We track radio-collared wildlife for reserves, and our pilots are tired of losing half a day to finding a runway. I need a hybrid VTOL drone: it rises and lands upright from a clearing, then flies on a fixed wing. We'll build five a year. The first ones have to be with rangers this season, so don't plan anything that needs months of tooling. Aim for about €8,000 each in parts and making, without the payload.

The payload is our own tag receiver: 0.5 kg, self-powered, 50 x 70 x 30 mm, with four M3 holes on a 30.5 mm square. It listens through the skin, so don't put it in a metal or carbon box. I want 7 minutes of hover per charge and at least 25 minutes of cruise on top. Ready to fly, with payload, it must stay under 11 kg. Keep the span under 2.7 m, and it has to come apart so that no piece is longer than 1.8 m, because it travels in a van. Rangers can carry fuel and charged batteries, but there's no mains out there. Two people should have it ready for the next flight in 15 minutes.

It flies in dry weather and lands on short grass or packed earth, sometimes still drifting a little. Design for 3 g in flight and 3 g at touchdown. The pilot must be able to stop every propeller by radio. On the ground, someone must be able to cut power to the lifting side by hand. If the lift supply dies while it's cruising, it must still steer.

# The design

**What the brief comes down to**

I estimate 8.55 kg empty. Payload adds 0.5 kg and fuel 0.3 kg, so it flies at 9.35 kg, or 92 N. At 3 g each wing half lifts (8.55 + 0.5 − 1.2 kg of wing) × 9.81 × 3 / 2 ≈ 116 N beyond its own weight; a full tank adds 4 N. A 3 g touchdown puts 138 N on each main wheel. 

**Getting up, and getting along**

1. *Separate lift and cruise.* Tilting rotors would save motors, but they need tilt drives that must work on every flight. Four fixed rotors and one nose propeller need no such mechanism.

2. *Petrol for cruise.* With a lift-to-drag ratio of 5, drag is 18 N. At 22 m/s and half efficiency that takes about 0.8 kW, or 330 Wh for 25 minutes. Packs at 151 Wh/kg, used to 80%, would weigh 2.7 kg before any motor. A 20 cc engine with silencer, ignition, tank and 420 ml of fuel weighs about 1.2 kg. The battery version would weigh 10.85 kg before any motor, and with one it would pass the 11 kg limit.

3. *406 mm lift rotors.* Four discs of that size need about 780 W of ideal power to lift 92 N, so at half efficiency hover takes about 1,560 W. Two 22.2 V, 6 Ah packs hold 266 Wh, and 80% of that lasts 8.2 minutes. With 300 mm rotors the power rises by 406/300 to 2,110 W and the time falls to 6.1 minutes.

**Where the rotors hang**

4. *Arms from the fuselage, not booms under the wing.* Booms would run four power circuits through the wing joint. With arms, the wing comes off with two servo plugs and one air hose. The discs pass under the wing's edges with about 30 mm of air, which is the price of this layout.

5. *Aluminium tube, 20 x 1 mm.* Full thrust of 44 N at 347 mm gives 15.3 N·m. Over a section modulus of 270 mm³ that is 57 MPa. Carbon would be lighter, but the cost aim favours stock tube. Slit collars grip the tubes, so they need no holes.

6. *Arms rising 2°.* Each rotor leans inward. At a mean fore-and-aft offset of 295 mm it adds 295 × sin 2° = 10 N·mm of yaw per newton of thrust, provided front left and rear right turn anticlockwise.

**A wing that comes off in the field**

7. *Two halves on a 25 x 1 mm aluminium joiner.* 116 N at 490 mm is 57 N·m, and over 435 mm³ that gives 131 MPa, about half of yield. Outboard of the joiner, 10 x 5 mm spruce caps carry about 18 MPa.

8. *Front tongues and two nylon M6 bolts.* The tongues slide into a plywood former, so only two bolts need a tool.

9. *Area of 0.56 m².* At a lift coefficient of 1.3 the stall is 14 m/s, which leaves room below a 22 m/s cruise.

**A body that radio passes through**

10. *Sintered PA12 shells, 1.6 mm thick, over a plywood floor and formers.* Moulded glass-epoxy would be lighter, but moulds don't pay at five a year and would delay the first units. Five lengths, none over 316 mm, suit common powder printers.

11. *Payload under the floor.* Four M3 T-nuts sit over a belly hatch with a 100 x 80 mm opening, close to the balance point.

12. *Fuel apart from the batteries.* A former behind the tank closes the section above the floor, but for the throttle rod's hole. The throttle hatch's ledge needs a notch at the right wall to pass in assembly, which would leave a slot 56 mm high for vapour; a rib in the nose shell fills it, and is glued in all round. The tank bay has a drain. Under the floor it is open for the front arms' and the ignition's leads, and the ignition module sits ahead of it. Leaked petrol or its vapour could catch fire there, so the rod's hole and the opening under the floor must both be sealed, and the module must leave the tank bay. The firewall needs seals too, in the throttle rod's 18 x 10 mm slot and round the fuel hose. The seals have to let the rod slide and the arms' leads pass; the module's new place has to be worked out against engine heat and noise in the tag receiver.

**Landing gear**

13. *Sprung 7075-T6 legs, 4 mm thick.* 138 N acting 204 mm outside the mounting pad gives 28 N·m, or 211 MPa at the 50 mm width. All of it on one wheel gives 422 MPa, still under yield near 500 MPa. The nose wheel is a free castor, so a drifting landing turns it.

**Force at each axis**

| Axis | Needs | Has |
|---|---|---|
| Lift rotor | 26 N at the front in hover, about 0.6 N·m | 44 N; 45 A × 9.55/420 = 1.0 N·m; 0.7 rated |
| Nose propeller | 0.8 kW | 1.5 N·m at 9,000 rpm, 1.4 kW |
| Aileron | 296 Pa × 0.0235 m² × 22 mm = 0.15 N·m | Servo 0.6 rated, 1.0 peak |
| Elevator | 296 Pa × 0.039 m² × 28 mm = 0.32 N·m | Servo 0.6 rated, 1.1 peak |
| Rudder | 0.11 N·m | As elevator |
| Throttle | Carburettor lever, no air load | As elevator |

The elevator's 2.5 mm pushrod runs through three formers. Its longest free run of 210 mm buckles at 83 N, and the servo can push 69 N, or 77 N at full throw. Without the last former the run would be 391 mm and buckle at 24 N.

**Power, and stopping it**

14. *One plug cuts all lift.* The packs plug into a distribution board, which passes their current through a QS8 arming plug in the right wall, rated 110 A and 180 A peak. Hover draws 70 A and four motors at full thrust draw 180 A. The radio's kill switch shuts off the speed controllers and opens the ignition's relay.

15. *A second supply.* A 6.6 V pack feeds the servos, the ignition and a backup converter for the autopilot, so steering survives the loss of the lift packs.

16. *Leads.* Arm leads run inside the tubes; their power plugs are reached through the belly hatch, and their signal plugs are on the autopilot. Their power pairs are twisted to spare the compass, which sits in the boom away from the ignition.

**Making**

- Shells, cuffs, hatches, tips, yokes, horns: sintered PA12. Bosses and ledges come free, but glue faces must be masked from paint.
- Formers, floor, ribs, webs: laser-cut birch plywood, so each is a flat profile with slots.
- Wing and tail skins: 0.6 mm plywood, bent hot, so no surface curves along its span.
- Spars and longerons: sawn spruce. Leading edges and control surfaces: cedar strips of constant section.
- Motor plates, tongues, legs: laser-cut aluminium sheet; the legs are folded soft, then hardened to T6.
- Arm collars, tube clamps, engine beams: milled aluminium. Axles, wheel collars and castor stem: turned stainless steel.
- Arm tubes and joiner: sawn aluminium tube. Spinner: spun aluminium. Nose fork: bent spring steel wires in a drilled aluminium crown.
- Distribution board: FR4 from a board house.
- Bought: motors, propellers, engine, servos, wheels, tank, batteries, radios, hinges, links, fasteners.

**Assembly and service**

1. Glue longerons and front formers to the floor; fit the front yoke and the board.
2. Slide on the cabin shell; fit the rear yoke, the boom shells and the tail.
3. Slide on the nose shell; fit throttle servo and ignition; glue in the firewall with the nose gear.
4. Bolt on main gear and engine; lower in the tank.
5. Plug in the arms; fit tail servos and pushrods.
6. Fit autopilot and batteries; bolt on the wing.
7. Check motor directions, pull the arming plug, fit the propellers, and put the plug back last.

Between flights, fuel goes in through a filler in the right wall. It is only 70 mm behind the hot silencer, so it must move before release. All three packs come out through the wing seat and are swapped for charged ones, so no mains are needed.

**Check against the brief**

- Payload, 0.5 kg on its own hole pattern: met, with 44 mm of height for its 30 mm and a nylon hatch below it. Ignition noise in the tag receiver: to be tested.
- Span under 2.7 m: met, 2.42 m. Longest piece under 1.8 m: met, fuselage 1.60 m.
- Under 11 kg: to be tested. The estimate is 9.35 kg, but nylon shells and aluminium arms may add up to 0.7 kg, and longer arming leads add 0.15 kg. That makes 10.2 kg, so the first airframe must be weighed.
- 7 minutes of hover: to be tested. There is almost no margin: at 10.2 kg, longer arming leads included, the 6 Ah packs' usable 213 Wh lasts 7.1 minutes at 1,800 W. Packs of 5 Ah would save 0.3 kg, but their 178 Wh would last only 6.3 minutes at 1,700 W, a miss. Both times rest on my guess of half efficiency, so one rotor's power must be measured on the bench before the packs are ordered.
- 25 minutes of cruise: to be tested; it rests on my drag figure and on fuel burn. At 10.2 kg, 0.3 kg of petrol must yield 0.37 kWh, to be measured on the bench.
- 3 g in flight: joiner and spar hold by calculation; glued joints to be tested.
- 3 g touchdown: legs hold by calculation when both main wheels land together. On one wheel, 10.2 kg loads its leg to 460 MPa, only 8% under yield, so legs, plywood mounts and nose gear are to be drop-tested. Sideways drift isn't in that sum: an outward drag of a tenth of the wheel's load would bring the leg to yield, so the legs must be made thicker first.
- Short grass, packed earth: to be tested. The nose propeller clears the ground by 54 mm, so the rangers must tell us their tallest grass.
- Radio stop: met by the circuit. Steering without lift power: wired for, but not shown for 25 minutes. The 1.8 Ah pack can then average at most 4.3 A in all, so the servos' mean draw must be measured.
- Hand cut-off: not met while the rotors turn. The arming plug sits between the rotors' discs, so it may be pulled only with the rotors at rest. It must move to the boom, far enough behind the rear discs to be pulled from the tail. Its longer leads add about 0.15 kg, need capacitors on the board to protect the speed controllers, and must be twisted; they pass close to the compass, so its heading must still be checked at full lift power.
- 15-minute turnaround: to be tested. The wing must come off to change packs, which is the weak point in service.
- €8,000: not costed. Shells without moulds, stock tube and bought drives serve it, but prices must be had before release.
- This season: not shown; suppliers' lead times are still to be asked.

Other weak spots: the 30 mm between blades and wing needs a check for blade flapping. The rudder's pushrod has a 391 mm free run; it carries its 7 N flight load, but would buckle if the rudder jammed, so it needs a guide on the tail cone. The lift packs have no protection circuit, so the autopilot has to watch their voltage and current.

The model that follows still has the arming plug between the discs, the fuel filler close behind the silencer, and a tank bay with unsealed openings and the ignition module in it. I won't release it for building until all three are changed; any of them could injure someone.

design.py (build123d, millimetres) builds the pieces and their assembly, and ends with product, the parts list, where each made piece names the folder of its shop programs. Its other words: bodies: what moves as one, the first standing still; joins: how the copies of a body hold; joints: a tree, each at 0 in the pose drawn; loops: pins that close a linkage; cables: drawn only; order: each copy with the way it comes from, and how far; show: about six seconds of the product at work; yearly: how many are made in a year; spec: the ratings, loads, sizes and flows of such a product; drives: what moves each axis; tools: tool points with their payload; balances: it walks, flies, swims or balances. Part 1 of 4:

FILE: design.py
"""Hybrid VTOL fixed-wing drone: a high-wing aeroplane with four electric lift rotors and a petrol nose engine.
x runs toward the left wing, y aft from the firewall's front face, z up from the floor."""

import math
from bisect import bisect
from functools import cache

from build123d import *


GLUE = 0.05  # glue line
M2_CLEAR, M3_CLEAR, M4_CLEAR, M5_CLEAR, M6_CLEAR = 2.2, 3.4, 4.5, 5.3, 6.6
SMALL_PILOT, SMALL_CLEAR = 1.6, 2.4  # for 2.2 tapping screws
T_NUTS = {3: (5.5, 2.1, 4), 4: (7.5, 2.75, 5), 6: (9.5, 3.75, 5)}  # radii of flange and barrel, and the barrel's length

# Fuselage: y, half width, belly, deck, fullness below and above the widest line
FUSELAGE = [
    (6, 55, 174, 276, 10, 9), (60, 61, 171, 285, 7, 4.5), (130, 67, 170, 294, 6, 3.4), (190, 71, 170, 303, 6, 3.3),
    (240, 74, 170, 316, 6, 3.5), (280, 75, 170, 331, 6, 3.8), (316, 76, 170, 347, 6, 4), (380, 75, 173, 350, 6, 4.4),
    (474, 72, 180, 346, 6, 4.4), (560, 67, 182, 330, 6, 4), (624, 62, 183, 307, 6, 3.5), (745, 51, 184, 298, 6, 3),
    (800, 45, 187, 294, 5.5, 3), (960, 34, 196, 283, 4.5, 3), (1120, 25, 205, 274, 4, 3), (1330, 13, 214, 268, 3.5, 3)]
WIDEST_Z = 238
WALL = 1.6
FIREWALL, NOSE_END, CABIN_END, BOOM_JOINT, CONE_START, TAIL_END = 6, 316, 624, 860, 1090, 1330
SPIGOT, SPIGOT_PLAY = 8, 0.1
# Cuff round the wing's leading edge: x, front, underside, top
CUFF = [(45, 272, 292, 341), (60, 274, 293, 342), (72, 285, 300, 341.5), (85, 292, 306, 340.5), (102, 296.5, 308.5, 339), (120, 299, 309, 337.5)]
TANK_HATCH = (17, 193, 46, 1)  # from y, to y, half width, in the deck (1), the belly (-1) or the right wall (0); the tank lifts out here
SERVO_HATCH, IGNITION_HATCH, BELLY_HATCH, THROTTLE_HATCH = (635, 713, 42, 1), (49, 113, 39, -1), (322, 442, 44, -1), (201, 277, 25, 0)
HATCH_SCREW_IN, WALL_HATCH_Z = 5, 246

# Plywood frame inside the shells
PLY, THICK_PLY = 3, 6
FLOOR_Z, FLOOR, FLOOR_HALF = 221, 4, 54
FLOOR_TOP = FLOOR_Z + FLOOR
TANK_FORMER_Y, WING_FORMER_Y, CABIN_FORMER_Y, ARM_FORMER_Y, BOOM_FORMER_Y, TAIL_FORMER_Y = 196, 280, 606, 784, 940, 1150
GEAR_FORMER_TOP = 245
LONGERON, LONGERON_Y = (6, 10), (180, 622)
SEAT_UNDER, SEAT_OPENING = 306, (56, 548, 25)  # underside of the wing seat; half width, rear end and corner radius of its opening
SHELF_Z = 270
GUIDE_HOLE, TAIL_GUIDE_HOLE, THROTTLE_HOLE = 8, 6, 12
FLOOR_TENON, FLOOR_TENON_X, TENON_PLAY = 16, 14, 0.2  # two tenons tie the floor into the firewall
PAYLOAD_Y, PAYLOAD_HOLES = 372, 30.5  # four M3 on the standard 30.5 square, over the belly hatch, between the power board and the packs

SKIN, RIB = 0.6, 2
WING_SECTION = [(0.17, 0, 120), (-0.02, 0.018, 5.6), (0.07, 0.097, 18), (0.17, 0.123, 55), (0.29, 0.13, 130), (0.42, 0.124, 160), (0.58, 0.099, 200)]
WING_Y, WING_Z, DIHEDRAL, TAPER_SPAN, WING_TIP = 288, 308, 0.5, 1190, 60
ROOT_GAP, WING_PLAY = 0.5, 0.4
WING_RIBS = (2.6, 56, 190, 322, 490, 660, 822, 914, 1030, 1148)
WING_END = WING_RIBS[-1] + RIB
SPAR_AT, SPAR_CAP, SPAR_CROWN = (0.29, 0.13), (10, 5), 0.95
REAR_SPAR = 6
LIGHTENING = [(0.17, 0.061, 0.075), (0.52, 0.054, 0.065), (0.63, 0.044, 0.05)]  # place, height and diameter in chords
JOINER_D, JOINER_WALL, JOINER_Y, JOINER_Z, SOCKET_D, SOCKET_WALL, SOCKET_LENGTH = 25, 1, 140, 21, 27, 0.9, 325
TONGUE, TONGUE_ROOT, TONGUE_KEY = (10, 2, 11), 24, (75, 10, 24)  # reach ahead of the wing, underside, top; then its key in the root rib
DOUBLER_X, DOUBLER_END = (WING_RIBS[0] + RIB, WING_RIBS[3] - THICK_PLY), JOINER_Y + 25  # tie both ends of the joiner's socket to the spar
WING_BOLT_X, WING_BOLT_Y, WING_BOLT_SEAT = 28, 560, 316
AILERON_SPAN = (610, 1147)
AILERON_HINGES = (-240, -80, 80, 240)
WING_HATCH = (828, 910, 160, 222)  # under the wing
WING_HATCH_SCREWS = [(x, y) for x in (832.5, 905) for y in (170, 212)]
SERVO_FRAME = 5
WING_SERVO_X, WING_SERVO_Y, WING_SERVO_TABS = 873, 180, ((-10, -16), (26, -16))
LEAD_HOLE, PITOT_AT = (20, 178, 14), (790, 194)

# Tail
TAIL_SECTION = [(0.5, -0.036, 150), (0.1, -0.04, 35), (-0.12, 0, 5.6), (0.1, 0.04, 35), (0.5, 0.036, 150)]
TAILPLANE_Z, TAILPLANE_HALF, TAILPLANE_TIP = 246, 348, 25
TAILPLANE_RIBS = (1 - TAILPLANE_HALF, -190, -22, 22, 190, TAILPLANE_HALF - 1)
FIN_Z, FIN_HEIGHT, FIN_TIP = 276, 250, 12
FIN_RIBS = (0, 118, 236)
TAIL_SPAR, TAILPLANE_SPAR_Y, FIN_SPAR_Y, FIN_SOCKET = (10, 6), 55, 140, 18
FIN_POST = FIN_HEIGHT - FIN_TIP
ELEVATOR_HINGES, RUDDER_HINGES, RUDDER_HORN = (-280, -90, 90, 280), (-112, -5, 95), -97

# Hinges, horns, links
HINGE_D, HINGE_SHANK, HINGE_GAP, HINGE_HOLE, BEVEL = 3, 12, 1, 3.1, 38
HORN_HEIGHT, HORN_BLADE, HORN_FOOT, HORN_FOOT_Y = 16, 3, (16, 22, 1.5), 18
HORN_SCREWS, HORN_PLATE_Y, HORN_PLATE_TOP = [(-5, 19), (5, 19)], (16, 27), 8.7  # two screws through the surface and a wedge plate
ROD_D, LINK_REACH, LINK_THREAD, BALL_D, BALL_WIDTH = 2.5, 16, 10, 5, 6
SERVO_OPENING, SERVO_HOLES, SERVO_SHAFT, SERVO_TOP, SERVO_LUG = (20.5, 41), (10, 48), 10, 10, 2.5  # standard servo
SERVO_ARM, WING_SERVO_ARM, ARM_UNDER, ARM_TOP = 16, 20, 4.5, 7.5
SERVO_RAIL = (20, 7)
THROTTLE_SERVO, TAIL_SERVOS = (-30, 239, 241), [(-26, 674), (26, 674)]  # the first lies on its side, facing its hatch; elevator, rudder
SERVO_PLATE, SERVO_PLATE_TENON = (74, 34), 30

FRONT_ARM_Y, REAR_ARM_Y, ARM_Z, ARM_RISE = 155, 745, 208, 2
FRONT_YOKE, REAR_YOKE, YOKE_BOSS, YOKE_NOTCH = 62, 42, 30, 21.5  # half lengths, the boss round each tube, and its notch in the floor
YOKE_WIDTH, YOKE_DEPTHS, YOKE_FLANGE, YOKE_LEAD_HOLE = 28, {FRONT_YOKE: 40, REAR_YOKE: 32}, 5, (22, 191)
ARM_D, ARM_WALL, ARM_IN_YOKE, ARM_PAD, MOTOR_OUT, ARM_OVER = 20, 1, 26, 10, 347, 40
COLLAR_D, COLLAR_FLANGE, COLLAR_BARREL, COLLAR_LENGTH, COLLAR_SCREW, COLLAR_LEAD_IN = 42, 4, 25, 28, 16.5, 0.5
EAR_WIDTH, EAR_REACH, EAR_ROOT, PINCH_DOWN, PINCH_OUT = 14, 19.5, 6.5, 16, 17  # the slit ear under each collar, and its pinch bolt
YOKE_SCREW_IN, LEADS_UP, LEADS_APART, CAP_SLOT = 14, 2.5, 1.7, 7.4
CLAMP_X, CLAMP_BOLT, CLAMP_WIDTH, CLAMP_THICK, CLAMP_HEIGHT, CLAMP_BORE, CLAMP_SLIT, CLAMP_CORNER = 30, 14, 36, 8, 12.5, 20.05, 2, 1
MOTOR_PLATE, UNDER_PLATE = (70, 40, 2), (70, 36, 1.5)
MOTOR_D, MOTOR_HEIGHT, MOTOR_CIRCLE, HUB_SCREWS, LIFT_HUB = 58, 38, 25, 12, 5  # four M3 on 25, two M3 at 12
CONTROLLER = (42, 26, 7)
ROTOR_ANGLES = (-6, 184, -36, 222)  # front left, front right, rear left, rear right; diagonal rotors share a hand, as yaw control needs
# Blades: radius, chord, offset toward the leading edge, angle, thickness
LIFT_BLADE = [(7, 12, 0, 0, 3.6), (22, 17, 0, 10, 3.4), (42, 30, -1, 19, 3.4), (68, 37, -2, 17.5, 3.2), (105, 33, -1, 12, 2.6), (145, 26, 0, 8.5, 2), (182, 18, 0, 7, 1.4), (203, 8, -1, 6, 0.8)]
CRUISE_BLADE = [(10, 19, 0, 15, 10), (33, 30, 0, 22, 6.5), (58, 39, 1, 38, 5.4), (89, 32, 0, 28.5, 4.2), (121, 24, -2, 22, 3), (154, 15.5, -4, 17.5, 2), (178, 6, -6, 15, 1)]

# Engine: sizes along its axis run aft from the drive hub's face
HUB_AT, SIDE_THRUST, PROPELLER_ANGLE = (-5, -141, 232), 2, 82
CYLINDER_Y, LUG_X, LUG_Y, LUG = 66, 31, (55, 77), 5
PORT_X, PORT_Z, SILENCER_X, SILENCER_SCREWS = -29, 42, -72, (54, 78)
SPINDLE, LEVER, LEVER_TOP = (-13, 112), 18.5, 29
BEAM_X, BEAM_LENGTH, BEAM_FOOT, BEAM_ROOT, MOUNT_Z = (28.3, -33.7), 95, 60, 8, (203, 247)
MOUNT_BOLTS = [(x, z) for x in BEAM_X for z in MOUNT_Z]
MOUNT_BASE, BEAM = 8, (12, 14)  # the beams are bolted hard to the firewall
SPINNER_D, SPINNER_LENGTH, SPINNER_WALL, SPINNER_SLOT = 64, 64, 1, (34, 19)
SPINNER_CURVE = [(6, 0), (24.5, 28), (SPINNER_D / 2, SPINNER_LENGTH)]
BACKPLATE, BACKPLATE_RIM, BACKPLATE_SPIGOT, CRANK_D, CRUISE_HUB, PROP_WASHER = 3, 1.5, 61.7, 8, 16, 2
CRANK_NOSE, SHAFT_NUT = 39, 6.8  # a steel nut clamps the propeller, and the long propeller nut locks it
SERRATIONS, SERRATION, SERRATION_R = 16, (1.5, 0.4), (7, 15)  # the backplate's grip on the propeller; width and depth
PROP_NUT_Z = BACKPLATE + CRUISE_HUB + PROP_WASHER + SHAFT_NUT
PROP_NUT = round(BACKPLATE_RIM + SPINNER_LENGTH - SPINNER_WALL - PROP_NUT_Z, 1)  # its nose backs the spinner under the screw
PROP_NUT_AF, PROP_NUT_NOSE = 14, (10, 10)
PROP_NUT_HOLES = ((8, 14, 6.8, 18), (4, 11, 3.3, 14))  # thread, its depth, tap drill and its depth, from each end
TANK, TANK_AT, TANK_CORNER, TANK_STRAP_Y, TANK_TUBE_X = (70, 135, 50), (5, 113), 8, 113, 7
HOSE_Y, VENT_X, FEED_X, FILLER_D, DRAIN_Y = 15.5, 49, 6.5, 8, 188  # the filler is on the right, away from the plug lead; the vent is clear of the belly's hatches

# Landing gear
WHEEL_D, TYRE_WIDTH, HUB_WIDTH, AXLE_D = 76, 26, 22, 5
GEAR_Y, GEAR_PAD_Z, GEAR_PLATE_Z, GEAR_PAD = 484, 177, 184, (92, 54)
LEG_THICK, LEG_RADIUS, LEG_SLOPE, LEG_ROOT, LEG_KNEE, LEG_OUT, LEG_WIDTHS = 4, 20, 34, 6, 60, 235, (50, 24)
LEG_BOLTS, LEG_CORNER = [(18, -15), (18, 15)], 8
BRACE_Z, BRACE_WIDTH, BRACE_THICK, BRACE_RADIUS, BRACE_END, BRACE_HOLE = 132, 14, 2, 10, 15, 7  # bolted close to its bends, so that it pulls straight
AXLE_THREAD, SHOULDER_D, AXLE_SHOULDER, AXLE_LENGTH, WHEEL_PLAY, WHEEL_COLLAR = 12, 10, 4, 30, 0.3, (12, 6)
CASTOR_Y, CASTOR_ANGLE, FORK_LEAN, FORK_HALF, FORK_WIRE, FORK_RADIUS, FORK_LENGTH = 38, -60, 10, 26, 4, 8, 121
CROWN, CROWN_Z, SLEEVE_WALL = (64, 14, 16), 145, 0.45
STEM_D, STEM_PRESS, STEM_COLLAR, STEM_SHOULDER, STEM_LENGTH, CLIP_GROOVE = 8, 8.04, 12, 2, 50, (6, 0.75)  # the groove takes a DIN 6799 clip of size 6
BLOCK_HEIGHT, BLOCK_FLANGE, BLOCK_BOLTS = 45, 8, [(x, z) for x in (-14, 14) for z in (187, 203)]
BLOCK_WASHER = (9, 2.9, 0.8)  # across, ring and thickness; it keeps each screw's head out of the plywood

# Electrics
BOARD, BOARD_CORNER, BOARD_Y, BOARD_HOLES, SPACER = (104, 60, 2), 3, 318, (84, 50), 8
BOARD_Z = FLOOR_TOP + SPACER
BATTERY_SOCKETS, XT90_PITCH, ARMING_PADS, POWER_PLUG = [(-1, 22), (24, 22)], 11, [(-41, -1), (-22, -9.5)], (44, 5)
OUTPUT_PADS, OUTPUT_ROW, OUTPUT_PITCH = (9, -9, 27, -27), -20, 7.2  # XT60 sockets under the board, in the order of the arms
WIRE_HOLES = (5, 4.6, 4.5)  # battery sockets, arming leads, outputs
# Power connectors: width, thickness, socket's length, plug's grip, depth of engagement
XT30, XT60, XT90, QS8 = (10.2, 5.2, 12, 8, 5), (15.5, 8.1, 16, 8, 7), (22, 11, 14, 12, 8.5), (28, 15, 22, 14, 12)
XT30_PITCH, QS8_PITCH, ARMING_IN, ARMING_FLANGE, ARMING_SCREWS = 5, 14, 15, (44, 19, 4), 18
# Signal plugs: width, thickness, length
SERVO_PLUG, GH4, GH6 = (7.6, 2.6, 10), (6.3, 4.2, 7), (8.8, 4.2, 7)
PACK, PACK_Y, PACK_STRAPS, PAD, STRAP = (45, 150, 60), 470, (425, 522), 3, (20, 1.2)
AUTOPILOT, AUTOPILOT_Y, AUTOPILOT_PAD = (54, 39, 17), 372, 5
TANK_PAD, PACK_PAD, AUTOPILOT_FOAM = (TANK[0] - 14, TANK[1] - 15, PAD, 4), (2 * PACK[0] - 4, PACK[1] - 4, PAD, 4), (10, 10, AUTOPILOT_PAD, 1)
AUTOPILOT_PADS = [(-21, 0), (21, 0), (0, -14), (0, 14)]  # small blocks of soft polyurethane foam keep the engine's shaking from its sensors
TANK_Z = FLOOR_TOP + PAD + TANK[2] / 2
CORNER_STOP, SMALL_PACK, SMALL_PACK_AT = (12, 6), (35, 70, 20), (22, 241)
PLUG_OUT, PLUG_GRIP = 2.5, 0.03
SIDE_PORTS = [(("rotor 1", "rotor 2"), -14.5, 6), (("kill", "throttle"), -11.6, 6), (("rudder", "elevator"), -8.4, 6), (("rotor 3", "rotor 4"), -5.5, 6),
              (("servo supply", None), 0, 10), (("satellite", "safety"), 8, 11), (("telemetry", "receiver"), 14.5, 6)]  # left and right, y, z
TOP_PORTS = [("power", 12, -14), ("backup power", 12, -5), ("left aileron", 12, 8), ("right aileron", -20, 0), ("airspeed", 0, 12)]
SIX_WAY, FOUR_WAY = ("power", "backup power", "satellite"), ("telemetry", "safety", "airspeed")  # latching JST GH; the servo supply is an XT30, the rest are servo plugs
SIGNAL_HOLE, THROTTLE_LEAD_HOLE = (38, 362, 14), (-9, 270, 10)
IGNITION_AT, IGNITION_LEADS, IGNITION_SWITCH, GROMMET_D = (0, 81), (68, 209), (240, 244), 25  # the plug cap passes the grommet's hole
ARMING_AT, SAFETY_AT, SERVO_SWITCH = (440, 272), (480, 272), (400, 285)  # the first two lie midway between the rotors' discs
WALL_PAD_AT, WALL_PAD, PANEL, CONVERTER = (351, 259), (56, 22), 3.5, (26, 16, 6)  # inside the left wall, for the avionics battery's socket and the backup converter
ANTENNA_Y, ANTENNA_HOLE = 590, 6.5


# ---- Shapes that many pieces share

LOW = (Align.CENTER, Align.CENTER, Align.MIN)
HIGH = (Align.CENTER, Align.CENTER, Align.MAX)
X, Y, Z = Vector(1, 0, 0), Vector(0, 1, 0), Vector(0, 0, 1)


def tan(degrees):
    return math.tan(math.radians(degrees))


def on(origin, z_dir, x_dir=None):
    return Plane(origin, x_dir=x_dir, z_dir=z_dir).location


def other(place, even="x"):
    """The same place on the right side, for a piece that is even about (or mirrored in) that one of its own axes."""
    p = Plane(place)
    o, x, z = (Vector(-v.X, v.Y, v.Z) for v in (p.origin, p.x_dir, p.z_dir))
    return on(o, -z if even == "z" else z, -x if even == "x" else x)


def both(places, even="x"):
    return [*places, *(other(p, even) for p in places)]


def grid(x, y):
    return [(i * x / 2, j * y / 2) for i in (-1, 1) for j in (-1, 1)]


def block(x0, x1, y0, y1, z0, z1):
    return Solid.make_box(x1 - x0, y1 - y0, z1 - z0, Plane((x0, y0, z0)))


def rod(d, start, way, length):
    return Solid.make_cylinder(d / 2, length, Plane(start, z_dir=way))


def across(y):
    """The plane of a former: its x and y are the product's x and z, and it faces forward."""
    return Plane.XZ.offset(-y)


@cache
def mirrored(make, *sizes):
    with BuildPart() as piece:
        add(mirror(make(*sizes), Plane.YZ, mode=Mode.PRIVATE))
    return piece.part


@cache
def tube(outside, wall, length):
    with BuildPart() as piece:
        with BuildSketch():
            Circle(outside / 2)
            Circle(outside / 2 - wall, mode=Mode.SUBTRACT)
        extrude(amount=length)
    return piece.part


@cache
def stick(width, height, length):
    with BuildPart() as piece:
        with BuildSketch(Plane.YZ):
            Rectangle(width, height)
        extrude(amount=length)
    return piece.part


@cache
def case(length, width, height, corner=2):
    """A bought box or a pad, standing on z = 0."""
    with BuildPart() as piece:
        with BuildSketch():
            RectangleRounded(length, width, corner)
        extrude(amount=height)
    return piece.part


@cache
def turned(*profile):
    """A round piece from its (radius, z) corners."""
    with BuildPart() as piece:
        with BuildSketch(Plane.XZ):
            with BuildLine():
                Polyline(*profile, close=True)
            make_face()
        revolve(axis=Axis.Z)
    return piece.part


def bent_section(points, thick, radius):
    """The edge of a bent strip in the XZ plane; points are the corners of its outer face, running clockwise."""
    points = [Vector(p) for p in points]
    inward = [(b - a).normalized().cross(Z) for a, b in zip(points, points[1:])]
    inner = [p + (a + b) * (thick / (1 + a.dot(b))) for p, a, b in zip(points, inward[:1] + inward, inward + inward[-1:])]
    with BuildSketch(Plane.XZ) as section:
        with BuildLine():
            FilletPolyline(*points, radius=radius + thick)
            FilletPolyline(*inner, radius=radius)
            Line(points[0], inner[0])
            Line(points[-1], inner[-1])
        make_face()
    return section.sketch


def station(y):
    """The fuselage's sizes at y, on curves through its rows that never overshoot them."""
    k = min(max(bisect([row[0] for row in FUSELAGE], y) - 1, 0), len(FUSELAGE) - 2)

    def slope(i, column):
        pairs = [(FUSELAGE[j], FUSELAGE[j + 1]) for j in (max(i - 1, 0), min(i, len(FUSELAGE) - 2))]
        p, q = ((b[column] - a[column]) / (b[0] - a[0]) for a, b in pairs)
        return 2 * p * q / (p + q) if p * q > 0 else 0

    a, b = FUSELAGE[k], FUSELAGE[k + 1]
    h = b[0] - a[0]
    t = (y - a[0]) / h
    return [(1 + 2 * t) * (1 - t) ** 2 * a[c] + t * (1 - t) ** 2 * h * slope(k, c) + t * t * (3 - 2 * t) * b[c] + t * t * (t - 1) * h * slope(k + 1, c) for c in range(1, 6)]


def hoop(y, depth, sizes=None):
    """The fuselage's outline at y, depth under its skin."""
    half, belly, deck, below, above = sizes or station(y)
    edges = []
    for way, high, power in ((1, deck - WIDEST_Z, above), (-1, WIDEST_Z - belly, below)):
        turns = [(math.cos(k * math.pi / 24), math.sin(k * math.pi / 24)) for k in range(25)]
        unit = [(c / (r := (abs(c) ** power + abs(s) ** power) ** (1 / power)), s / r) for c, s in turns]
        points = [Vector(way * (half - depth) * c, y, WIDEST_Z + way * (high - depth) * s) for c, s in unit]
        rise = Z * (way * (high - depth) * math.pi / 24)
        edges.append(Edge.make_spline(points, [rise, -rise], parameters=list(range(25)), scale=False))
    return Wire(edges)


def hull(y0, y1, depth=0):
    steps = max(round((y1 - y0) / 16), 3)
    return Solid.make_loft([hoop(y0 + (y1 - y0) * k / steps, depth) for k in range(steps + 1)])


def plug(y0, y1, depth):
    """The largest straight plug that lies depth under the skin all the way from y0 to y1."""
    sizes = [pick(a, b) for pick, a, b in zip((min, max, min, min, min), station(y0), station(y1))]
    return Solid.extrude(Face(hoop(y0, depth, sizes)), Y * (y1 - y0))


def on_skin(y, side):
    """On the centreline of the deck (side 1) or of the belly (-1), facing out."""
    before, z, after = (station(y + step)[2 if side > 0 else 1] for step in (-1, 0, 1))
    return on((0, y, z), (0, side * (before - after), 2 * side), X)


def on_side(y, z, side, proud=0.5):
    """A flat panel just proud of the fuselage's side; its x runs fore and aft."""
    return on((side * (station(y)[0] + proud), y, z), (side * 2, station(y - 1)[0] - station(y + 1)[0], 0), (side * (station(y + 1)[0] - station(y - 1)[0]), 2, 0))


class Panel:
    """A straight-tapered flying surface: x runs out along the span, y aft, z through its thickness.
    Its skins lie flat between rolled bends. Corners are (part of chord, height in chords, outer radius), from below round the nose;
    flap and blunt are the distances of the rear spar and of the real trailing edge from the section's sharp end;
    laps are how far the leading edge strip reaches behind the nose's curl, below and above."""

    def __init__(self, corners, root, tip, length, sweep, flap, blunt, laps):
        self.corners, self.root, self.tip, self.length, self.sweep, self.flap, self.blunt, self.laps = corners, root, tip, length, sweep, flap, blunt, laps
        ring = [(1, 0), *(c[:2] for c in corners), (1, 0)]
        self.normals = [self.ruling(*a).cross(self.point(0, *b) - self.point(0, *a)).normalized() for a, b in zip(ring, ring[1:])]
        self.nose = corners.index(min(corners))
        self.aft, self.up = (self.normals[-1] + self.normals[0]).normalized(), (self.normals[-1] - self.normals[0]).normalized()
        self.wedge = self.normals[-1].get_angle(self.up)

    def chord(self, x):
        return self.root + (self.tip - self.root) * x / self.length

    def point(self, x, u, v=0):
        return Vector(x, self.sweep * x / self.length + u * self.chord(x), v * self.chord(x))

    def ruling(self, u, v=0):
        return (self.point(self.length, u, v) - self.point(0, u, v)).normalized()

    def bends(self):
        """Each bend's axis (a point and a direction), outer radius, and the outward normals before and after it."""
        return [(self.point(0, u, v) - (a + b) * (r / (1 + a.dot(b))), self.ruling(u, v), r, a, b) for (u, v, r), a, b in zip(self.corners, self.normals, self.normals[1:])]

    def half_thick(self, back, depth=0):
        return back * tan(self.wedge) - depth / math.cos(math.radians(self.wedge))

    def rear(self, x, depth, back, side):
        """A point back from the sharp end: on the lower face (side -1), between the faces (0) or on the upper one (1)."""
        p, along = self.point(x, 1) - self.aft * back + self.up * (side * self.half_thick(back, depth)), self.ruling(1)
        return p + along * ((x - p.X) / along.X)

    def hinge(self, x):
        return on(self.rear(x, 0, self.flap - HINGE_GAP, 0), self.up, self.ruling(1))

    def underside(self, along=0):
        """Where a horn stands, seen from the hinge."""
        out = Vector(0, tan(self.wedge), -1).normalized()
        return on(X * along + out * (out.Y * (self.flap - HINGE_GAP)), out, -X)

    def edges(self, x, depth, back):
        out, last = [], self.rear(x, depth, back, -1)
        for centre, along, r, a, b in self.bends():
            arc = [centre + n * (r - depth) for n in (a, (a + b).normalized(), b)]
            arc = [p + along * ((x - p.X) / along.X) for p in arc]
            out += [Edge.make_line(last, arc[0]), Edge.make_three_point_arc(*arc)]
            last = arc[2]
        return [*out, Edge.make_line(last, self.rear(x, depth, back, 1))]

    def section(self, x, depth, back):
        edges = self.edges(x, depth, back)
        return Face(Wire([*edges, Edge.make_line(edges[-1] @ 1, edges[0] @ 0)]))

    def solid(self, x0, x1, depth, back):
        return Solid.make_loft([self.section(x, depth, back).outer_wire() for x in (x0, x1)], ruled=True)

    def skin(self, x0, x1, upper):
        """The lower sheet ends under the nose; the upper one curls round the nose to meet it, and both are glued to the leading edge strip."""
        part = slice(2 * self.nose + 1, None) if upper else slice(2 * self.nose + 1)
        wires = []
        for x in (x0, x1):
            outer, inner = self.edges(x, 0, self.flap)[part], self.edges(x, SKIN, self.flap)[part]
            wires.append(Wire([*outer, Edge.make_line(outer[-1] @ 1, inner[-1] @ 1), *inner, Edge.make_line(inner[0] @ 0, outer[0] @ 0)]))
        return Solid.make_loft(wires, ruled=True)

    def rib(self, x):
        return Solid.extrude(self.section(x + RIB, SKIN + GLUE, self.flap + REAR_SPAR + GLUE), X * -RIB)

    def nose_at(self, x):
        """On the axis of the nose's curl: x runs along it, y aft along the lower skin."""
        centre, along, _, below, _ = self.bends()[self.nose]
        return on(centre + along * ((x - centre.X) / along.X), -below, along)

    def leading_edge(self):
        """The six corners of the strip inside the nose, from its lower rear edge round to its upper one."""
        _, _, radius, below, above = self.bends()[self.nose]
        r, curl = radius - SKIN - GLUE, below.get_angle(above)
        corners = [Vector(self.laps[0], -r), *(Vector(0, -r).rotate(Axis.Z, -curl * k / 3) for k in range(4)), Vector(-self.laps[1], -r).rotate(Axis.Z, -curl)]
        return [(round(p.X, 2), round(p.Y, 2)) for p in corners]

    def nose_cut(self, x):
        """What the rib at x gives up to the leading edge strip."""
        place, along = self.nose_at(x + RIB), self.bends()[self.nose][1]
        low, high = ((place * Pos(0, y + GLUE, z)).position for y, z in self.leading_edge()[::5])
        low, high = (p + along * ((x + RIB - p.X) / along.X) for p in (low, high))
        low, high = low + (low - high), high + (high - low)
        return Solid.extrude(Face(Wire.make_polygon([p + X for p in (low, high, high - Y * 40, low - Y * 60)])), X * -(RIB + 2))

    def strip(self, *corners):
        """An even section about the hinge, from (distance from the sharp end, half thickness) corners."""
        side = [(round(self.flap - HINGE_GAP - back, 2), round(half, 2)) for back, half in corners]
        return [(y, -z) for y, z in side] + side[::-1]

    def rear_spar(self):
        return self.strip(*((back, self.half_thick(back, SKIN + GLUE)) for back in (self.flap + REAR_SPAR, self.flap)))

    def trailing_edge(self):
        return self.strip(*((back, self.half_thick(back)) for back in (self.flap - GLUE, self.blunt)))

    def surface(self):
        nose = self.flap - HINGE_GAP - 0.3
        shoulder = nose - (self.half_thick(nose) - 0.5) * tan(BEVEL)
        return self.strip((nose, 0.5), (shoulder, self.half_thick(shoulder)), (self.blunt, self.half_thick(self.blunt)))


WING = Panel(WING_SECTION, root=340, tip=146, length=TAPER_SPAN, sweep=124, flap=50, blunt=5, laps=(6, 2))
TAILPLANE = Panel(TAIL_SECTION, root=205, tip=205, length=TAILPLANE_HALF, sweep=0, flap=66, blunt=9, laps=(6, 2))
FIN = Panel(TAIL_SECTION, root=270, tip=160, length=FIN_HEIGHT, sweep=110, flap=66, blunt=9, laps=(4, 2))


# ---- Places

WING_AT = Pos(0, WING_Y, WING_Z) * Rot(0, -DIHEDRAL, 0)
TAILPLANE_AT = Pos(0, TAIL_END - TAILPLANE.root + TAILPLANE.flap, TAILPLANE_Z)
FIN_AT = on((0, TAIL_END - FIN.root + FIN.flap, FIN_Z), -X, Z)
AILERON_X, AILERON_LENGTH = sum(AILERON_SPAN) / 2, AILERON_SPAN[1] - AILERON_SPAN[0] - 2
ELEVATOR_LENGTH, RUDDER_LENGTH = 2 * TAILPLANE_HALF - 3, FIN_HEIGHT - FIN_TIP - 3
AILERON_AT, ELEVATOR_AT, RUDDER_AT = WING_AT * WING.hinge(AILERON_X), TAILPLANE_AT * TAILPLANE.hinge(0), FIN_AT * FIN.hinge((FIN_HEIGHT - FIN_TIP) / 2)
JOINER_AT = on((0, WING_Y + JOINER_Y, WING_Z + JOINER_Z), X, Y)
WING_BOLT_AT = Pos(WING_BOLT_X, WING_BOLT_Y, WING_BOLT_SEAT)
ENGINE_AT = Pos(*HUB_AT) * Rot(0, 0, -SIDE_THRUST)
CRANK_AT = ENGINE_AT * on((0, 0, 0), -Y, X) * Rot(0, 0, PROPELLER_ANGLE)
LEVER_AT = ENGINE_AT * Pos(*SPINDLE, 0) * Rot(0, 0, 180)
CASTOR_AT = Pos(0, CASTOR_Y, 0) * Rot(0, 0, CASTOR_ANGLE)
TRAIL = (CROWN_Z + CROWN[2] / 2 - WHEEL_D / 2) * tan(FORK_LEAN)
FORK_AT = CASTOR_AT * Pos(0, TRAIL, WHEEL_D / 2) * Rot(FORK_LEAN, 0, 0)
BLOCK_Z = CROWN_Z + CROWN[2] + STEM_SHOULDER
AXLE_AT = on((LEG_OUT, GEAR_Y, WHEEL_D / 2), X, Z)


def yoke_end(half):
    """The left end face of a yoke, seen from its middle; x runs out along the arm."""
    return Rot(0, -ARM_RISE, 0) * Pos(half, 0, 0)


def arm_roots(y, half):
    return both([Pos(0, y, ARM_Z) * yoke_end(half)], "y")


ARMS = arm_roots(FRONT_ARM_Y, FRONT_YOKE) + arm_roots(REAR_ARM_Y, REAR_YOKE)
MOUNTS = [arm * Pos(MOTOR_OUT, 0, 0) for arm in ARMS]
MOTORS = [mount * Pos(0, 0, CLAMP_HEIGHT + MOTOR_PLATE[2]) for mount in MOUNTS]
ROTORS = [motor * Rot(0, 0, angle) for motor, angle in zip(MOTORS, ROTOR_ANGLES)]
YOKE_SCREWS = [(x, y + dy) for y, half in ((FRONT_ARM_Y, FRONT_YOKE), (REAR_ARM_Y, REAR_YOKE)) for x, dy in grid(2 * (half - YOKE_SCREW_IN), 2 * COLLAR_SCREW)]

SERVOS = [on(THROTTLE_SERVO, -X, Z), *(Pos(x, y, FLOOR_TOP) for x, y in TAIL_SERVOS)]
WING_SERVO_AT = WING_AT * on((WING_SERVO_X, WING_SERVO_Y, SKIN + 5.2), X, -Z)
# The five linkages, in the order throttle, elevator, rudder, left aileron, right aileron
SERVO_ARMS = [servo * Pos(0, -SERVO_SHAFT, SERVO_TOP) * Rot(0, 0, angle) for servo, angle in zip(SERVOS, (0, 0, 180))] + both([WING_SERVO_AT], "y")
HORNS = [ELEVATOR_AT * TAILPLANE.underside(), RUDDER_AT * FIN.underside(RUDDER_HORN), *both([AILERON_AT * WING.underside()])]
SERVO_BALLS = [arm * Pos(reach, 0, ARM_TOP + BALL_WIDTH / 2) for arm, reach in zip(SERVO_ARMS, [SERVO_ARM] * 3 + [WING_SERVO_ARM] * 2)]
HORN_BALLS = [LEVER_AT * Pos(LEVER, 0, LEVER_TOP + BALL_WIDTH / 2)] + [horn * on((side * (HORN_BLADE + BALL_WIDTH) / 2, 0, HORN_HEIGHT), X * side, Y) for horn, side in zip(HORNS, (1, -1, -1, 1))]


def link_at(ball, far):
    way, axis = (far.position - ball.position).normalized(), ball.z_axis.direction
    return on(ball.position, axis - way * axis.dot(way), way)


SERVO_LINKS = [link_at(a, b) for a, b in zip(SERVO_BALLS, HORN_BALLS)]
HORN_LINKS = [link_at(b, a) for a, b in zip(SERVO_BALLS, HORN_BALLS)]
LINK_SPANS = [(b.position - a.position).length for a, b in zip(SERVO_BALLS, HORN_BALLS)]
ROD_LENGTHS = [round(span - 2 * LINK_REACH + 15) for span in LINK_SPANS]
RODS = [link * on(((span - length) / 2, 0, 0), X, Y) for link, span, length in zip(SERVO_LINKS, LINK_SPANS, ROD_LENGTHS)]


def rod_crossing(k, y):
    """x and z at which that pushrod passes y, midway through its sway."""
    a, b = SERVO_BALLS[k].position, HORN_BALLS[k].position
    t = (y - a.Y) / (b.Y - a.Y)
    p = a + (b - a) * t - SERVO_ARMS[k].x_axis.direction * (2 * (1 - t))
    return round(p.X, 1), round(p.Z, 1)


# ---- Fuselage shells

def arm_pads(y, half, start):
    return [arm * rod(COLLAR_D + 2, (start, 0, 0), X, ARM_PAD - start) for arm in arm_roots(y, half)]


def arm_holes(y, half):
    sizes = [(ARM_D + 0.3, 0), (M3_CLEAR, COLLAR_SCREW), (M3_CLEAR, -COLLAR_SCREW)]
    cuts = [rod(COLLAR_D + 0.6, (ARM_PAD, 0, 0), X, 5), *(rod(d, (-1, off, 0), X, ARM_PAD + 2) for d, off in sizes)]
    return [arm * cut for arm in arm_roots(y, half) for cut in cuts]


def hatch_outline(hatch, grow):
    y0, y1, half, side = hatch
    place = Pos(0, (y0 + y1) / 2, WIDEST_Z + 70 * side - 50) if side else on((-20, (y0 + y1) / 2, WALL_HATCH_Z), -X, Z)
    return place * case(2 * (half + grow), y1 - y0 + 2 * grow, 100, 7 + grow)


def hatch_screws(hatch):
    y0, y1, _, side = hatch
    return [on_skin(y, side) if side else on_side(y, WALL_HATCH_Z, -1, 0) for y in (y0 + HATCH_SCREW_IN, y1 - HATCH_SCREW_IN)]


HATCH_SCREWS = [place for hatch in (TANK_HATCH, SERVO_HATCH, IGNITION_HATCH, BELLY_HATCH, THROTTLE_HATCH) for place in hatch_screws(hatch)]


def hatch_ledge(hatch):
    """What is kept of the room to carry a hatch: a ledge, and a boss for each screw."""
    y0, y1 = hatch[:2]
    return hatch_outline(hatch, 2).cut(hull(y0 - 6, y1 + 6, 2 * WALL)).fuse(*(place * rod(7, (0, 0, -0.5), -Z, 7) for place in hatch_screws(hatch)))


def notch_rib():
    """Fills the tank former's notch, once the throttle hatch's ledge has passed through it."""
    inner, half = 7.4 - station(TANK_FORMER_Y)[0], THROTTLE_HATCH[2] + 2.9
    return block(inner - 12, inner, TANK_FORMER_Y, TANK_FORMER_Y + PLY + 0.5, WALL_HATCH_Z - half, WALL_HATCH_Z + half)


def hatch_cuts(hatch):
    y0, y1, half, side = hatch
    recess = hatch_outline(hatch, 0.3).cut(hull(y0 - 5, y1 + 5, WALL + GLUE))
    opening = hatch_outline((y0 + 10, y1 - 10, half - 4, side), 0)
    return [recess, opening, *(place * rod(SMALL_PILOT + 0.1, (0, 0, 1), -Z, 10) for place in hatch_screws(hatch))]


@cache
def make_hatch(hatch):
    y0, y1 = hatch[:2]
    with BuildPart() as piece:
        add(hull(y0 - 4, y1 + 4))
        add(hatch_outline(hatch, 0), mode=Mode.INTERSECT)
        add(hull(y0 - 3, y1 + 3, WALL), mode=Mode.SUBTRACT)
        with Locations(*hatch_screws(hatch)):
            Hole(SMALL_CLEAR / 2, 3)
    return piece.part


def length_of_shell(y0, y1, outside=(), inside=()):
    """A length of fuselage with a spigot at its front; outside are pads added to its skin, inside are kept of its room."""
    with BuildPart() as room:
        add(hull(y0 + 2, y1 + 1, WALL))
        for kept in inside:
            add(kept, mode=Mode.SUBTRACT)
    with BuildPart() as shell:
        add(hull(y0, y1))
        for pad in (plug(y0 - SPIGOT, y0 + 1, WALL + SPIGOT_PLAY), *outside):
            add(pad)
        add(room.part, mode=Mode.SUBTRACT)
        add(plug(y0 - SPIGOT - 1, y0 + 3, 2 * WALL + SPIGOT_PLAY + 0.2), mode=Mode.SUBTRACT)
    return shell.part


def wing_socket():
    return WING_AT * WING.solid(-3, CUFF[-1][0] + 10, -WING_PLAY, WING.flap)


@cache
def make_cuff():
    # Fairs the left wing's leading edge into the nose; it is sintered apart from the shell
    wires = []
    for x, front, low, high in CUFF:
        back, mid = NOSE_END + 2, (low + high) / 2 - 2
        nose = Edge.make_spline([Vector(x, back, low), Vector(x, front, mid), Vector(x, back, high)], [Vector(0, front - back, 0) * 1.9, Vector(0, back - front, 8) * 1.5], parameters=[0, 1, 2], scale=False)
        wires.append(Wire([nose, Edge.make_line(nose @ 1, nose @ 0)]))
    with BuildPart() as piece:
        add(Solid.make_loft(wires))
        add(hull(FIREWALL, NOSE_END + 4, -GLUE), mode=Mode.SUBTRACT)
        add(wing_socket(), mode=Mode.SUBTRACT)
        split(bisect_by=across(NOSE_END), keep=Keep.TOP)
    return piece.part


def side_panel(place, length, height):
    """A flat pad in the side wall."""
    return place * Pos(0, 0, -PANEL) * case(length, height, PANEL, 3)


IGNITION_SWITCH_AT, SERVO_SWITCH_AT = (on_side(*at, 1) * Rot(0, 0, 90) for at in (IGNITION_SWITCH, SERVO_SWITCH))
ROCKER_PANEL, ROCKER_OPENING, ROCKER_CATCHES = (25, 19), (19.4, 12.9), 22  # standard snap-in rocker switch, in a wall of 1.25 to 2
ARMING_SOCKET_AT, SAFETY_SWITCH_AT = on_side(*ARMING_AT, -1) * Rot(0, 0, 90), on_side(*SAFETY_AT, -1)
GROMMET_AT = on((station(IGNITION_LEADS[0])[0], *IGNITION_LEADS), X, Y)
FILLER_AT, WALL_PAD_PLACE, ANTENNA_AT = on_side(HOSE_Y, TANK_Z, -1), on_side(*WALL_PAD_AT, 1, -0.8), on_skin(ANTENNA_Y, -1)
ARMING_SCREWS_AT = [ARMING_SOCKET_AT * Pos(side * ARMING_SCREWS, 0, 0) for side in (-1, 1)]


def rocker_cut(place):
    """A rocker switch's opening, and the recess behind the wall in which its catches spread."""
    with BuildPart() as cut:
        Box(*ROCKER_OPENING, 12)
        with Locations((0, 0, -WALL)):
            Box(ROCKER_CATCHES, ROCKER_OPENING[1], PANEL, align=HIGH)
    return place * cut.part


@cache
def make_nose_shell():
    hatches = (TANK_HATCH, IGNITION_HATCH, THROTTLE_HATCH)
    pads = (side_panel(IGNITION_SWITCH_AT, *ROCKER_PANEL), GROMMET_AT * rod(GROMMET_D + 6, (0, 0, 1), -Z, 4), FILLER_AT * rod(FILLER_D + 4, (0, 0, 0), -Z, PANEL))
    with BuildPart() as room:
        add(hull(FIREWALL + 3, NOSE_END + 6, WALL))
        for kept in (*arm_pads(FRONT_ARM_Y, FRONT_YOKE, GLUE), *map(hatch_ledge, hatches), notch_rib(), *pads):
            add(kept, mode=Mode.SUBTRACT)
    with BuildPart() as piece:
        add(hull(FIREWALL, NOSE_END + 4))
        for pad in (*arm_pads(FRONT_ARM_Y, FRONT_YOKE, -4), *pads):
            add(pad)
        add(room.part, mode=Mode.SUBTRACT)
        split(bisect_by=across(NOSE_END), keep=Keep.TOP)
        # flange for the firewall, and the notch for the nose gear
        add(plug(FIREWALL - 1, FIREWALL + 4, 5), mode=Mode.SUBTRACT)
        add(Pos(0, 0, BLOCK_Z) * case(17, 2 * CASTOR_Y + 17, 20, 8.4), mode=Mode.SUBTRACT)
        for cut in (wing_socket(), wing_socket().mirror(Plane.YZ), *arm_holes(FRONT_ARM_Y, FRONT_YOKE), *(cut for hatch in hatches for cut in hatch_cuts(hatch))):
            add(cut, mode=Mode.SUBTRACT)
        add(rocker_cut(IGNITION_SWITCH_AT), mode=Mode.SUBTRACT)
        with Locations(GROMMET_AT):
            Cylinder(GROMMET_D / 2, 14, mode=Mode.SUBTRACT)
        with Locations(FILLER_AT):
            Cylinder(FILLER_D / 2 + 0.1, 14, mode=Mode.SUBTRACT)
        for x, y in ((VENT_X, HOSE_Y), (0, DRAIN_Y)):
            add(rod(5, (x, y, BLOCK_Z), Z, 22), mode=Mode.SUBTRACT)  # the tank's vent, and the drain of its bay
    return piece.part


def wing_seat():
    """All that lies over the left wing's underside."""
    corners = [WING_SECTION[1][:2], WING_SECTION[0][:2], (1.2, 0), (1.2, 0.3), (WING_SECTION[1][0], 0.3)]
    return WING_AT * Solid.make_loft([Wire.make_polygon([WING.point(x, u, v) for u, v in corners]) for x in (-2, 100)], ruled=True)


GEAR_BOLTS = [(side * x, GEAR_Y + y) for side in (1, -1) for x, y in LEG_BOLTS]


@cache
def make_cabin_shell():
    gear_pad = Pos(0, GEAR_Y, GEAR_PAD_Z) * case(*GEAR_PAD, GEAR_PLATE_Z - GEAR_PAD_Z, 4)
    panels = [side_panel(ARMING_SOCKET_AT, ARMING_FLANGE[0] + 3, ARMING_FLANGE[1] + 3), side_panel(SAFETY_SWITCH_AT, 16, 16), side_panel(SERVO_SWITCH_AT, *ROCKER_PANEL)]
    seat = block(-90, 90, NOSE_END - 20, CABIN_END - 10, SEAT_UNDER, 400)
    shell = length_of_shell(NOSE_END, CABIN_END, [gear_pad, *panels], [gear_pad, *panels, side_panel(WALL_PAD_PLACE, *WALL_PAD), seat, hatch_ledge(BELLY_HATCH)])
    with BuildPart() as piece:
        add(shell)
        add(block(-90, 90, NOSE_END - 20, NOSE_END, SEAT_UNDER - 4, 400), mode=Mode.SUBTRACT)
        add(wing_seat(), mode=Mode.SUBTRACT)
        add(wing_seat().mirror(Plane.YZ), mode=Mode.SUBTRACT)
        half, end, corner = SEAT_OPENING
        add(Pos(0, end - 150, SEAT_UNDER - 10) * case(2 * half, 300, 40, corner), mode=Mode.SUBTRACT)
        with Locations(*[(x, WING_BOLT_Y, WING_Z) for x in (-WING_BOLT_X, WING_BOLT_X)]):
            Hole(M6_CLEAR / 2, 6)
        with Locations(*[(x, y, GEAR_PLATE_Z) for x, y in GEAR_BOLTS]):
            Hole(M4_CLEAR / 2, 10)
        with Locations(ARMING_SOCKET_AT):
            Box(QS8[0] + 0.4, QS8[1] + 0.4, 14, mode=Mode.SUBTRACT)
        with Locations(*ARMING_SCREWS_AT):
            Hole(M3_CLEAR / 2, 7)
        with Locations(ANTENNA_AT):
            Hole(ANTENNA_HOLE / 2, 5)
        with Locations(SAFETY_SWITCH_AT):
            Cylinder(3.6, 14, mode=Mode.SUBTRACT)
        add(rocker_cut(SERVO_SWITCH_AT), mode=Mode.SUBTRACT)
        for cut in hatch_cuts(BELLY_HATCH):
            add(cut, mode=Mode.SUBTRACT)
    return piece.part


@cache
def make_front_boom_shell():
    shell = length_of_shell(CABIN_END, BOOM_JOINT, arm_pads(REAR_ARM_Y, REAR_YOKE, -14), [*arm_pads(REAR_ARM_Y, REAR_YOKE, GLUE), hatch_ledge(SERVO_HATCH)])
    with BuildPart() as piece:
        add(shell)
        for cut in (*arm_holes(REAR_ARM_Y, REAR_YOKE), *hatch_cuts(SERVO_HATCH)):
            add(cut, mode=Mode.SUBTRACT)
    return piece.part


@cache
def make_rear_boom_shell():
    shell, exit_y = length_of_shell(BOOM_JOINT, CONE_START), 1010
    with BuildPart() as piece:
        add(shell)
        add(Pos(rod_crossing(2, exit_y)[0], exit_y, WIDEST_Z + 20) * case(9, 76, 40, 4), mode=Mode.SUBTRACT)  # the rudder's pushrod comes out here
    return piece.part


@cache
def make_tail_cone():
    pedestal = FIN_AT * Solid.extrude(FIN.section(0, 0, FIN.flap + 1), X * -FIN_SOCKET)
    socket = FIN_AT * Pos(-FIN_SOCKET - 4, FIN_SPAR_Y, 0) * stick(TAIL_SPAR[0] + 5, TAIL_SPAR[1] + 5, FIN_SOCKET + 3)
    saddle = TAILPLANE_AT * TAILPLANE.solid(-40, 40, -1.5, TAILPLANE.flap - 3)
    shell = length_of_shell(CONE_START, TAIL_END, [pedestal], [saddle, socket])
    with BuildPart() as piece:
        add(shell)
        add(TAILPLANE_AT * TAILPLANE.solid(-42, 42, -0.1, TAILPLANE.flap - 5), mode=Mode.SUBTRACT)
        add(FIN_AT * Pos(-FIN_SOCKET - 0.3, FIN_SPAR_Y, 0) * stick(TAIL_SPAR[0] + 0.2, TAIL_SPAR[1] + 0.2, FIN_SOCKET + 2), mode=Mode.SUBTRACT)
        add(block(-30, 30, TAIL_END - 18, TAIL_END + 5, 200, TAILPLANE_Z), mode=Mode.SUBTRACT)  # room for the elevator's horn
    return piece.part


# ---- Firewall, and the plywood frame behind it

@cache
def make_firewall():
    with BuildPart() as piece:
        extrude(Face(hoop(0, 0, station(FIREWALL))), FIREWALL, dir=Y)
        with BuildSketch(across(0)):
            with Locations(*MOUNT_BOLTS):
                Circle(2.75)
            with Locations(*BLOCK_BOLTS):
                Circle(M3_CLEAR / 2)
            with Locations(rod_crossing(0, FIREWALL / 2)):
                SlotOverall(18, 10)
            with Locations((FEED_X, TANK_Z)):
                Circle(3.5)
            with Locations(*[(side * FLOOR_TENON_X, FLOOR_Z + FLOOR / 2) for side in (-1, 1)]):
                Rectangle(FLOOR_TENON + TENON_PLAY, FLOOR + 2 * TENON_PLAY)
        extrude(amount=-FIREWALL, mode=Mode.SUBTRACT)
    return piece.part


def former_blank(y, thick):
    return plug(y, y + thick, WALL + 0.1)


LONGERONS_AT = [(side * (FLOOR_HALF - LONGERON[0] / 2), FLOOR_Z - LONGERON[1] / 2) for side in (1, -1)]
GEAR_FORMERS_Y = (GEAR_Y - GEAR_PAD[1] / 2, GEAR_Y + GEAR_PAD[1] / 2 - PLY)


def ring_former(y, thick, half, top):
    """A former that is threaded onto the floor and its longerons."""
    with BuildPart() as piece:
        add(former_blank(y, thick))
        with BuildSketch(across(y)):
            with Locations((0, (FLOOR_Z + top) / 2)):
                RectangleRounded(2 * half, top - FLOOR_Z, 14)
            with Locations((0, FLOOR_Z - 5)):
                RectangleRounded(2 * (FLOOR_HALF - 14), 42, 8)
            with Locations((0, FLOOR_Z + 8)):
                Rectangle(2 * FLOOR_HALF + 0.2, 16)
            with Locations(*LONGERONS_AT):
                Rectangle(LONGERON[0] + 0.2, LONGERON[1] + 0.2)
        extrude(amount=-thick, mode=Mode.SUBTRACT)
    return piece.part


@cache
def make_tank_former():
    """Closed above the floor: it parts the tank from the batteries, the switches and the power board."""
    y = TANK_FORMER_Y
    with BuildPart() as piece:
        add(former_blank(y, PLY))
        with BuildSketch(across(y)):
            with Locations((0, FLOOR_Z - 12)):
                RectangleRounded(2 * (FLOOR_HALF - 14), 28, 3)
            with Locations((0, FLOOR_Z + FLOOR / 2)):
                Rectangle(2 * FLOOR_HALF + 0.2, FLOOR + TENON_PLAY)
            with Locations(*LONGERONS_AT):
                Rectangle(LONGERON[0] + 0.2, LONGERON[1] + 0.2)
            with Locations(rod_crossing(0, y)):
                Circle(THROTTLE_HOLE / 2)
            with Locations((-station(y)[0], WALL_HATCH_Z)):
                Rectangle(15, 2 * THROTTLE_HATCH[2] + 6)  # lets the throttle hatch's ledge pass; the nose shell's rib then fills it
        extrude(amount=-PLY, mode=Mode.SUBTRACT)
    return piece.part


@cache
def make_servo_plate():
    """Stands on the floor behind the tank former, and carries the throttle servo; it lies as the servo does."""
    (long, high), (_, y, z) = SERVO_PLATE, THROTTLE_SERVO
    foot, front = FLOOR_TOP - z, TANK_FORMER_Y + PLY - y
    with BuildPart() as piece:
        with BuildSketch():
            with Locations((foot + high / 2, front + long / 2)):
                Rectangle(high, long)
            with Locations((foot - FLOOR / 2, 0)):
                Rectangle(FLOOR, SERVO_PLATE_TENON)
            Rectangle(*SERVO_OPENING, mode=Mode.SUBTRACT)
            with Locations(*grid(*SERVO_HOLES)):
                Circle(SMALL_PILOT / 2, mode=Mode.SUBTRACT)
        extrude(amount=-THICK_PLY)
    return piece.part


@cache
def make_wing_former():
    ring = ring_former(WING_FORMER_Y, THICK_PLY, 54, 292)
    with BuildPart() as piece:
        add(ring)
        half = ROOT_GAP + RIB + 0.2
        add(block(-half, half, WING_FORMER_Y - 1, WING_Y, WING_Z + TONGUE[1] - 0.1, WING_Z + TONGUE[2] + 0.15), mode=Mode.SUBTRACT)
    return piece.part

@cache
def make_cabin_former():
    ring = ring_former(CABIN_FORMER_Y, PLY, 46, 284)
    with BuildPart() as piece:
        add(ring)
        split(bisect_by=Plane.XY.offset(SEAT_UNDER - 0.1), keep=Keep.BOTTOM)
    return piece.part


def guide_former(y):
    with BuildPart() as piece:
        add(former_blank(y, PLY))
        with BuildSketch(across(y)):
            with Locations(rod_crossing(1, y), rod_crossing(2, y)):
                Circle(GUIDE_HOLE / 2)
            with Locations((0, station(y)[1] + 18)):
                SlotOverall(station(y)[0], 16)
        extrude(amount=-PLY, mode=Mode.SUBTRACT)
    return piece.part


@cache
def make_arm_former():
    blank = guide_former(ARM_FORMER_Y)
    with BuildPart() as piece:
        add(blank)
        with BuildSketch(across(ARM_FORMER_Y)):
            with Locations(*[(side * (REAR_YOKE + 8.5), ARM_Z) for side in (-1, 1)]):
                Rectangle(20, COLLAR_D + 10)  # lets the arm pads pass
            with Locations((0, SHELF_Z + PLY / 2)):
                Rectangle(20.2, PLY + 0.1)
            with Locations((0, station(ARM_FORMER_Y)[2])):
                Rectangle(10, 12)  # lets the hatch's bosses pass
        extrude(amount=-PLY, mode=Mode.SUBTRACT)
    return piece.part


@cache
def make_boom_former():
    return guide_former(BOOM_FORMER_Y)


@cache
def make_tail_former():
    """The last guide of the elevator's pushrod, which keeps it from buckling under the servo's full force."""
    with BuildPart() as piece:
        add(former_blank(TAIL_FORMER_Y, PLY))
        with BuildSketch(across(TAIL_FORMER_Y)):
            with Locations(rod_crossing(1, TAIL_FORMER_Y)):
                Circle(TAIL_GUIDE_HOLE / 2)
            with Locations((0, WIDEST_Z + 14)):
                Circle(11)
        extrude(amount=-PLY, mode=Mode.SUBTRACT)
    return piece.part


@cache
def make_gear_former(y):
    """Stands on one end of the gear plate, and takes the landing load to the floor and to both side walls."""
    upward, downward = (Align.CENTER, Align.MIN), (Align.CENTER, Align.MAX)
    with BuildPart() as piece:
        add(former_blank(y, PLY))
        split(bisect_by=Plane.XY.offset(GEAR_FORMER_TOP), keep=Keep.BOTTOM)
        with BuildSketch(across(y)):
            with Locations((0, GEAR_PLATE_Z + THICK_PLY)):
                Rectangle(GEAR_PAD[0] + 0.2, 20, align=downward)
            with Locations((0, FLOOR_Z)):
                Rectangle(2 * FLOOR_HALF + 0.2, 40, align=upward)
            with Locations(*LONGERONS_AT):
                Rectangle(LONGERON[0] + 0.2, LONGERON[1] + 0.2)
            with Locations((0, ARM_Z - 1)):
                SlotOverall(64, 16)  # way for the leads
        extrude(amount=-PLY, mode=Mode.SUBTRACT)
    return piece.part


@cache
def make_gear_plate():
    with BuildPart() as piece:
        with BuildSketch():
            RectangleRounded(*GEAR_PAD, 4)
            with Locations(*[(x, y - GEAR_Y) for x, y in GEAR_BOLTS]):
                Circle(2.75, mode=Mode.SUBTRACT)
        extrude(amount=THICK_PLY)
    return piece.part


@cache
def make_wing_bolt_plate():
    front = SEAT_OPENING[1]
    with BuildPart() as piece:
        with BuildSketch():
            Polygon((-46, front), (46, front), (38, CABIN_FORMER_Y), (-38, CABIN_FORMER_Y), align=None)
            with Locations((-WING_BOLT_X, WING_BOLT_Y), (WING_BOLT_X, WING_BOLT_Y)):
                Circle(3.75, mode=Mode.SUBTRACT)
        extrude(amount=THICK_PLY)
    return piece.part


SERVO_SCREWS = [(x + dx, y + dy) for x, y in TAIL_SERVOS for dx, dy in grid(*SERVO_HOLES)]
PAYLOAD_NUTS = [(x, PAYLOAD_Y + y) for x, y in grid(PAYLOAD_HOLES, PAYLOAD_HOLES)]
BOARD_SCREWS = [(x, BOARD_Y + y) for x, y in grid(*BOARD_HOLES)]


@cache
def make_floor():
    edge = [(44, FIREWALL), (FLOOR_HALF, 110), (FLOOR_HALF, LONGERON_Y[1]), (39, 715), (39, ARM_FORMER_Y)]
    straps = [(TANK_AT[0] + side * (TANK[0] + STRAP[1]) / 2, TANK_STRAP_Y) for side in (-1, 1)] + [(side * (PACK[0] + STRAP[1] / 2), y) for side in (-1, 1) for y in PACK_STRAPS]
    straps += [(SMALL_PACK_AT[0] + side * (SMALL_PACK[0] + STRAP[1]) / 2, SMALL_PACK_AT[1]) for side in (-1, 1)]
    with BuildPart() as piece:
        with BuildSketch():
            Polygon(*edge, *[(-x, y) for x, y in edge[::-1]], align=None)
            with Locations(*[(side * FLOOR_TENON_X, FIREWALL / 2) for side in (-1, 1)]):
                Rectangle(FLOOR_TENON, FIREWALL)
            with Locations((THROTTLE_SERVO[0] + THICK_PLY / 2, THROTTLE_SERVO[1])):
                Rectangle(THICK_PLY + TENON_PLAY, SERVO_PLATE_TENON + TENON_PLAY, mode=Mode.SUBTRACT)
            with Locations(*PAYLOAD_NUTS):
                Circle(T_NUTS[3][1], mode=Mode.SUBTRACT)
            with Locations(*TAIL_SERVOS):
                Rectangle(*SERVO_OPENING, mode=Mode.SUBTRACT)
            with Locations(*SERVO_SCREWS):
                Circle(SMALL_PILOT / 2, mode=Mode.SUBTRACT)
            with Locations(*YOKE_SCREWS, *BOARD_SCREWS):
                Circle(M3_CLEAR / 2, mode=Mode.SUBTRACT)
            with Locations(*straps):
                Rectangle(3, STRAP[0] + 2, mode=Mode.SUBTRACT)
            # ways for the arms' sockets and for leads, and a lightening hole
            with Locations((0, BOARD_Y + OUTPUT_ROW)):
                RectangleRounded(2 * max(OUTPUT_PADS) + XT60[0] + 3, XT60[1] + 3, 2, mode=Mode.SUBTRACT)
            for x, y, d in (SIGNAL_HOLE, (-SIGNAL_HOLE[0], *SIGNAL_HOLE[1:]), THROTTLE_LEAD_HOLE):
                with Locations((x, y)):
                    Circle(d / 2, mode=Mode.SUBTRACT)
            with Locations((0, PACK_STRAPS[1])):
                RectangleRounded(56, 50, 10, mode=Mode.SUBTRACT)
            # notches for the yokes' bosses
            with Locations(*[(side * (half - 1), y) for y, half in ((FRONT_ARM_Y, FRONT_YOKE), (REAR_ARM_Y, REAR_YOKE)) for side in (-1, 1)]):
                RectangleRounded(2 * ARM_IN_YOKE + 4, YOKE_NOTCH, 1, mode=Mode.SUBTRACT)
        extrude(amount=FLOOR)
    return piece.part


@cache
def make_servo_rail():
    with BuildPart() as piece:
        with BuildSketch():
            Rectangle(*SERVO_RAIL)
            with GridLocations(SERVO_HOLES[0], 0, 2, 1):
                Circle(SMALL_PILOT / 2, mode=Mode.SUBTRACT)
        extrude(amount=THICK_PLY)
    return piece.part


@cache
def make_corner_stop():
    leg, wide = CORNER_STOP
    with BuildPart() as piece:
        with BuildSketch():
            Polygon((0, 0), (0, -leg), (wide, -leg), (wide, wide), (-leg, wide), (-leg, 0), align=None)
        extrude(amount=THICK_PLY)
    return piece.part
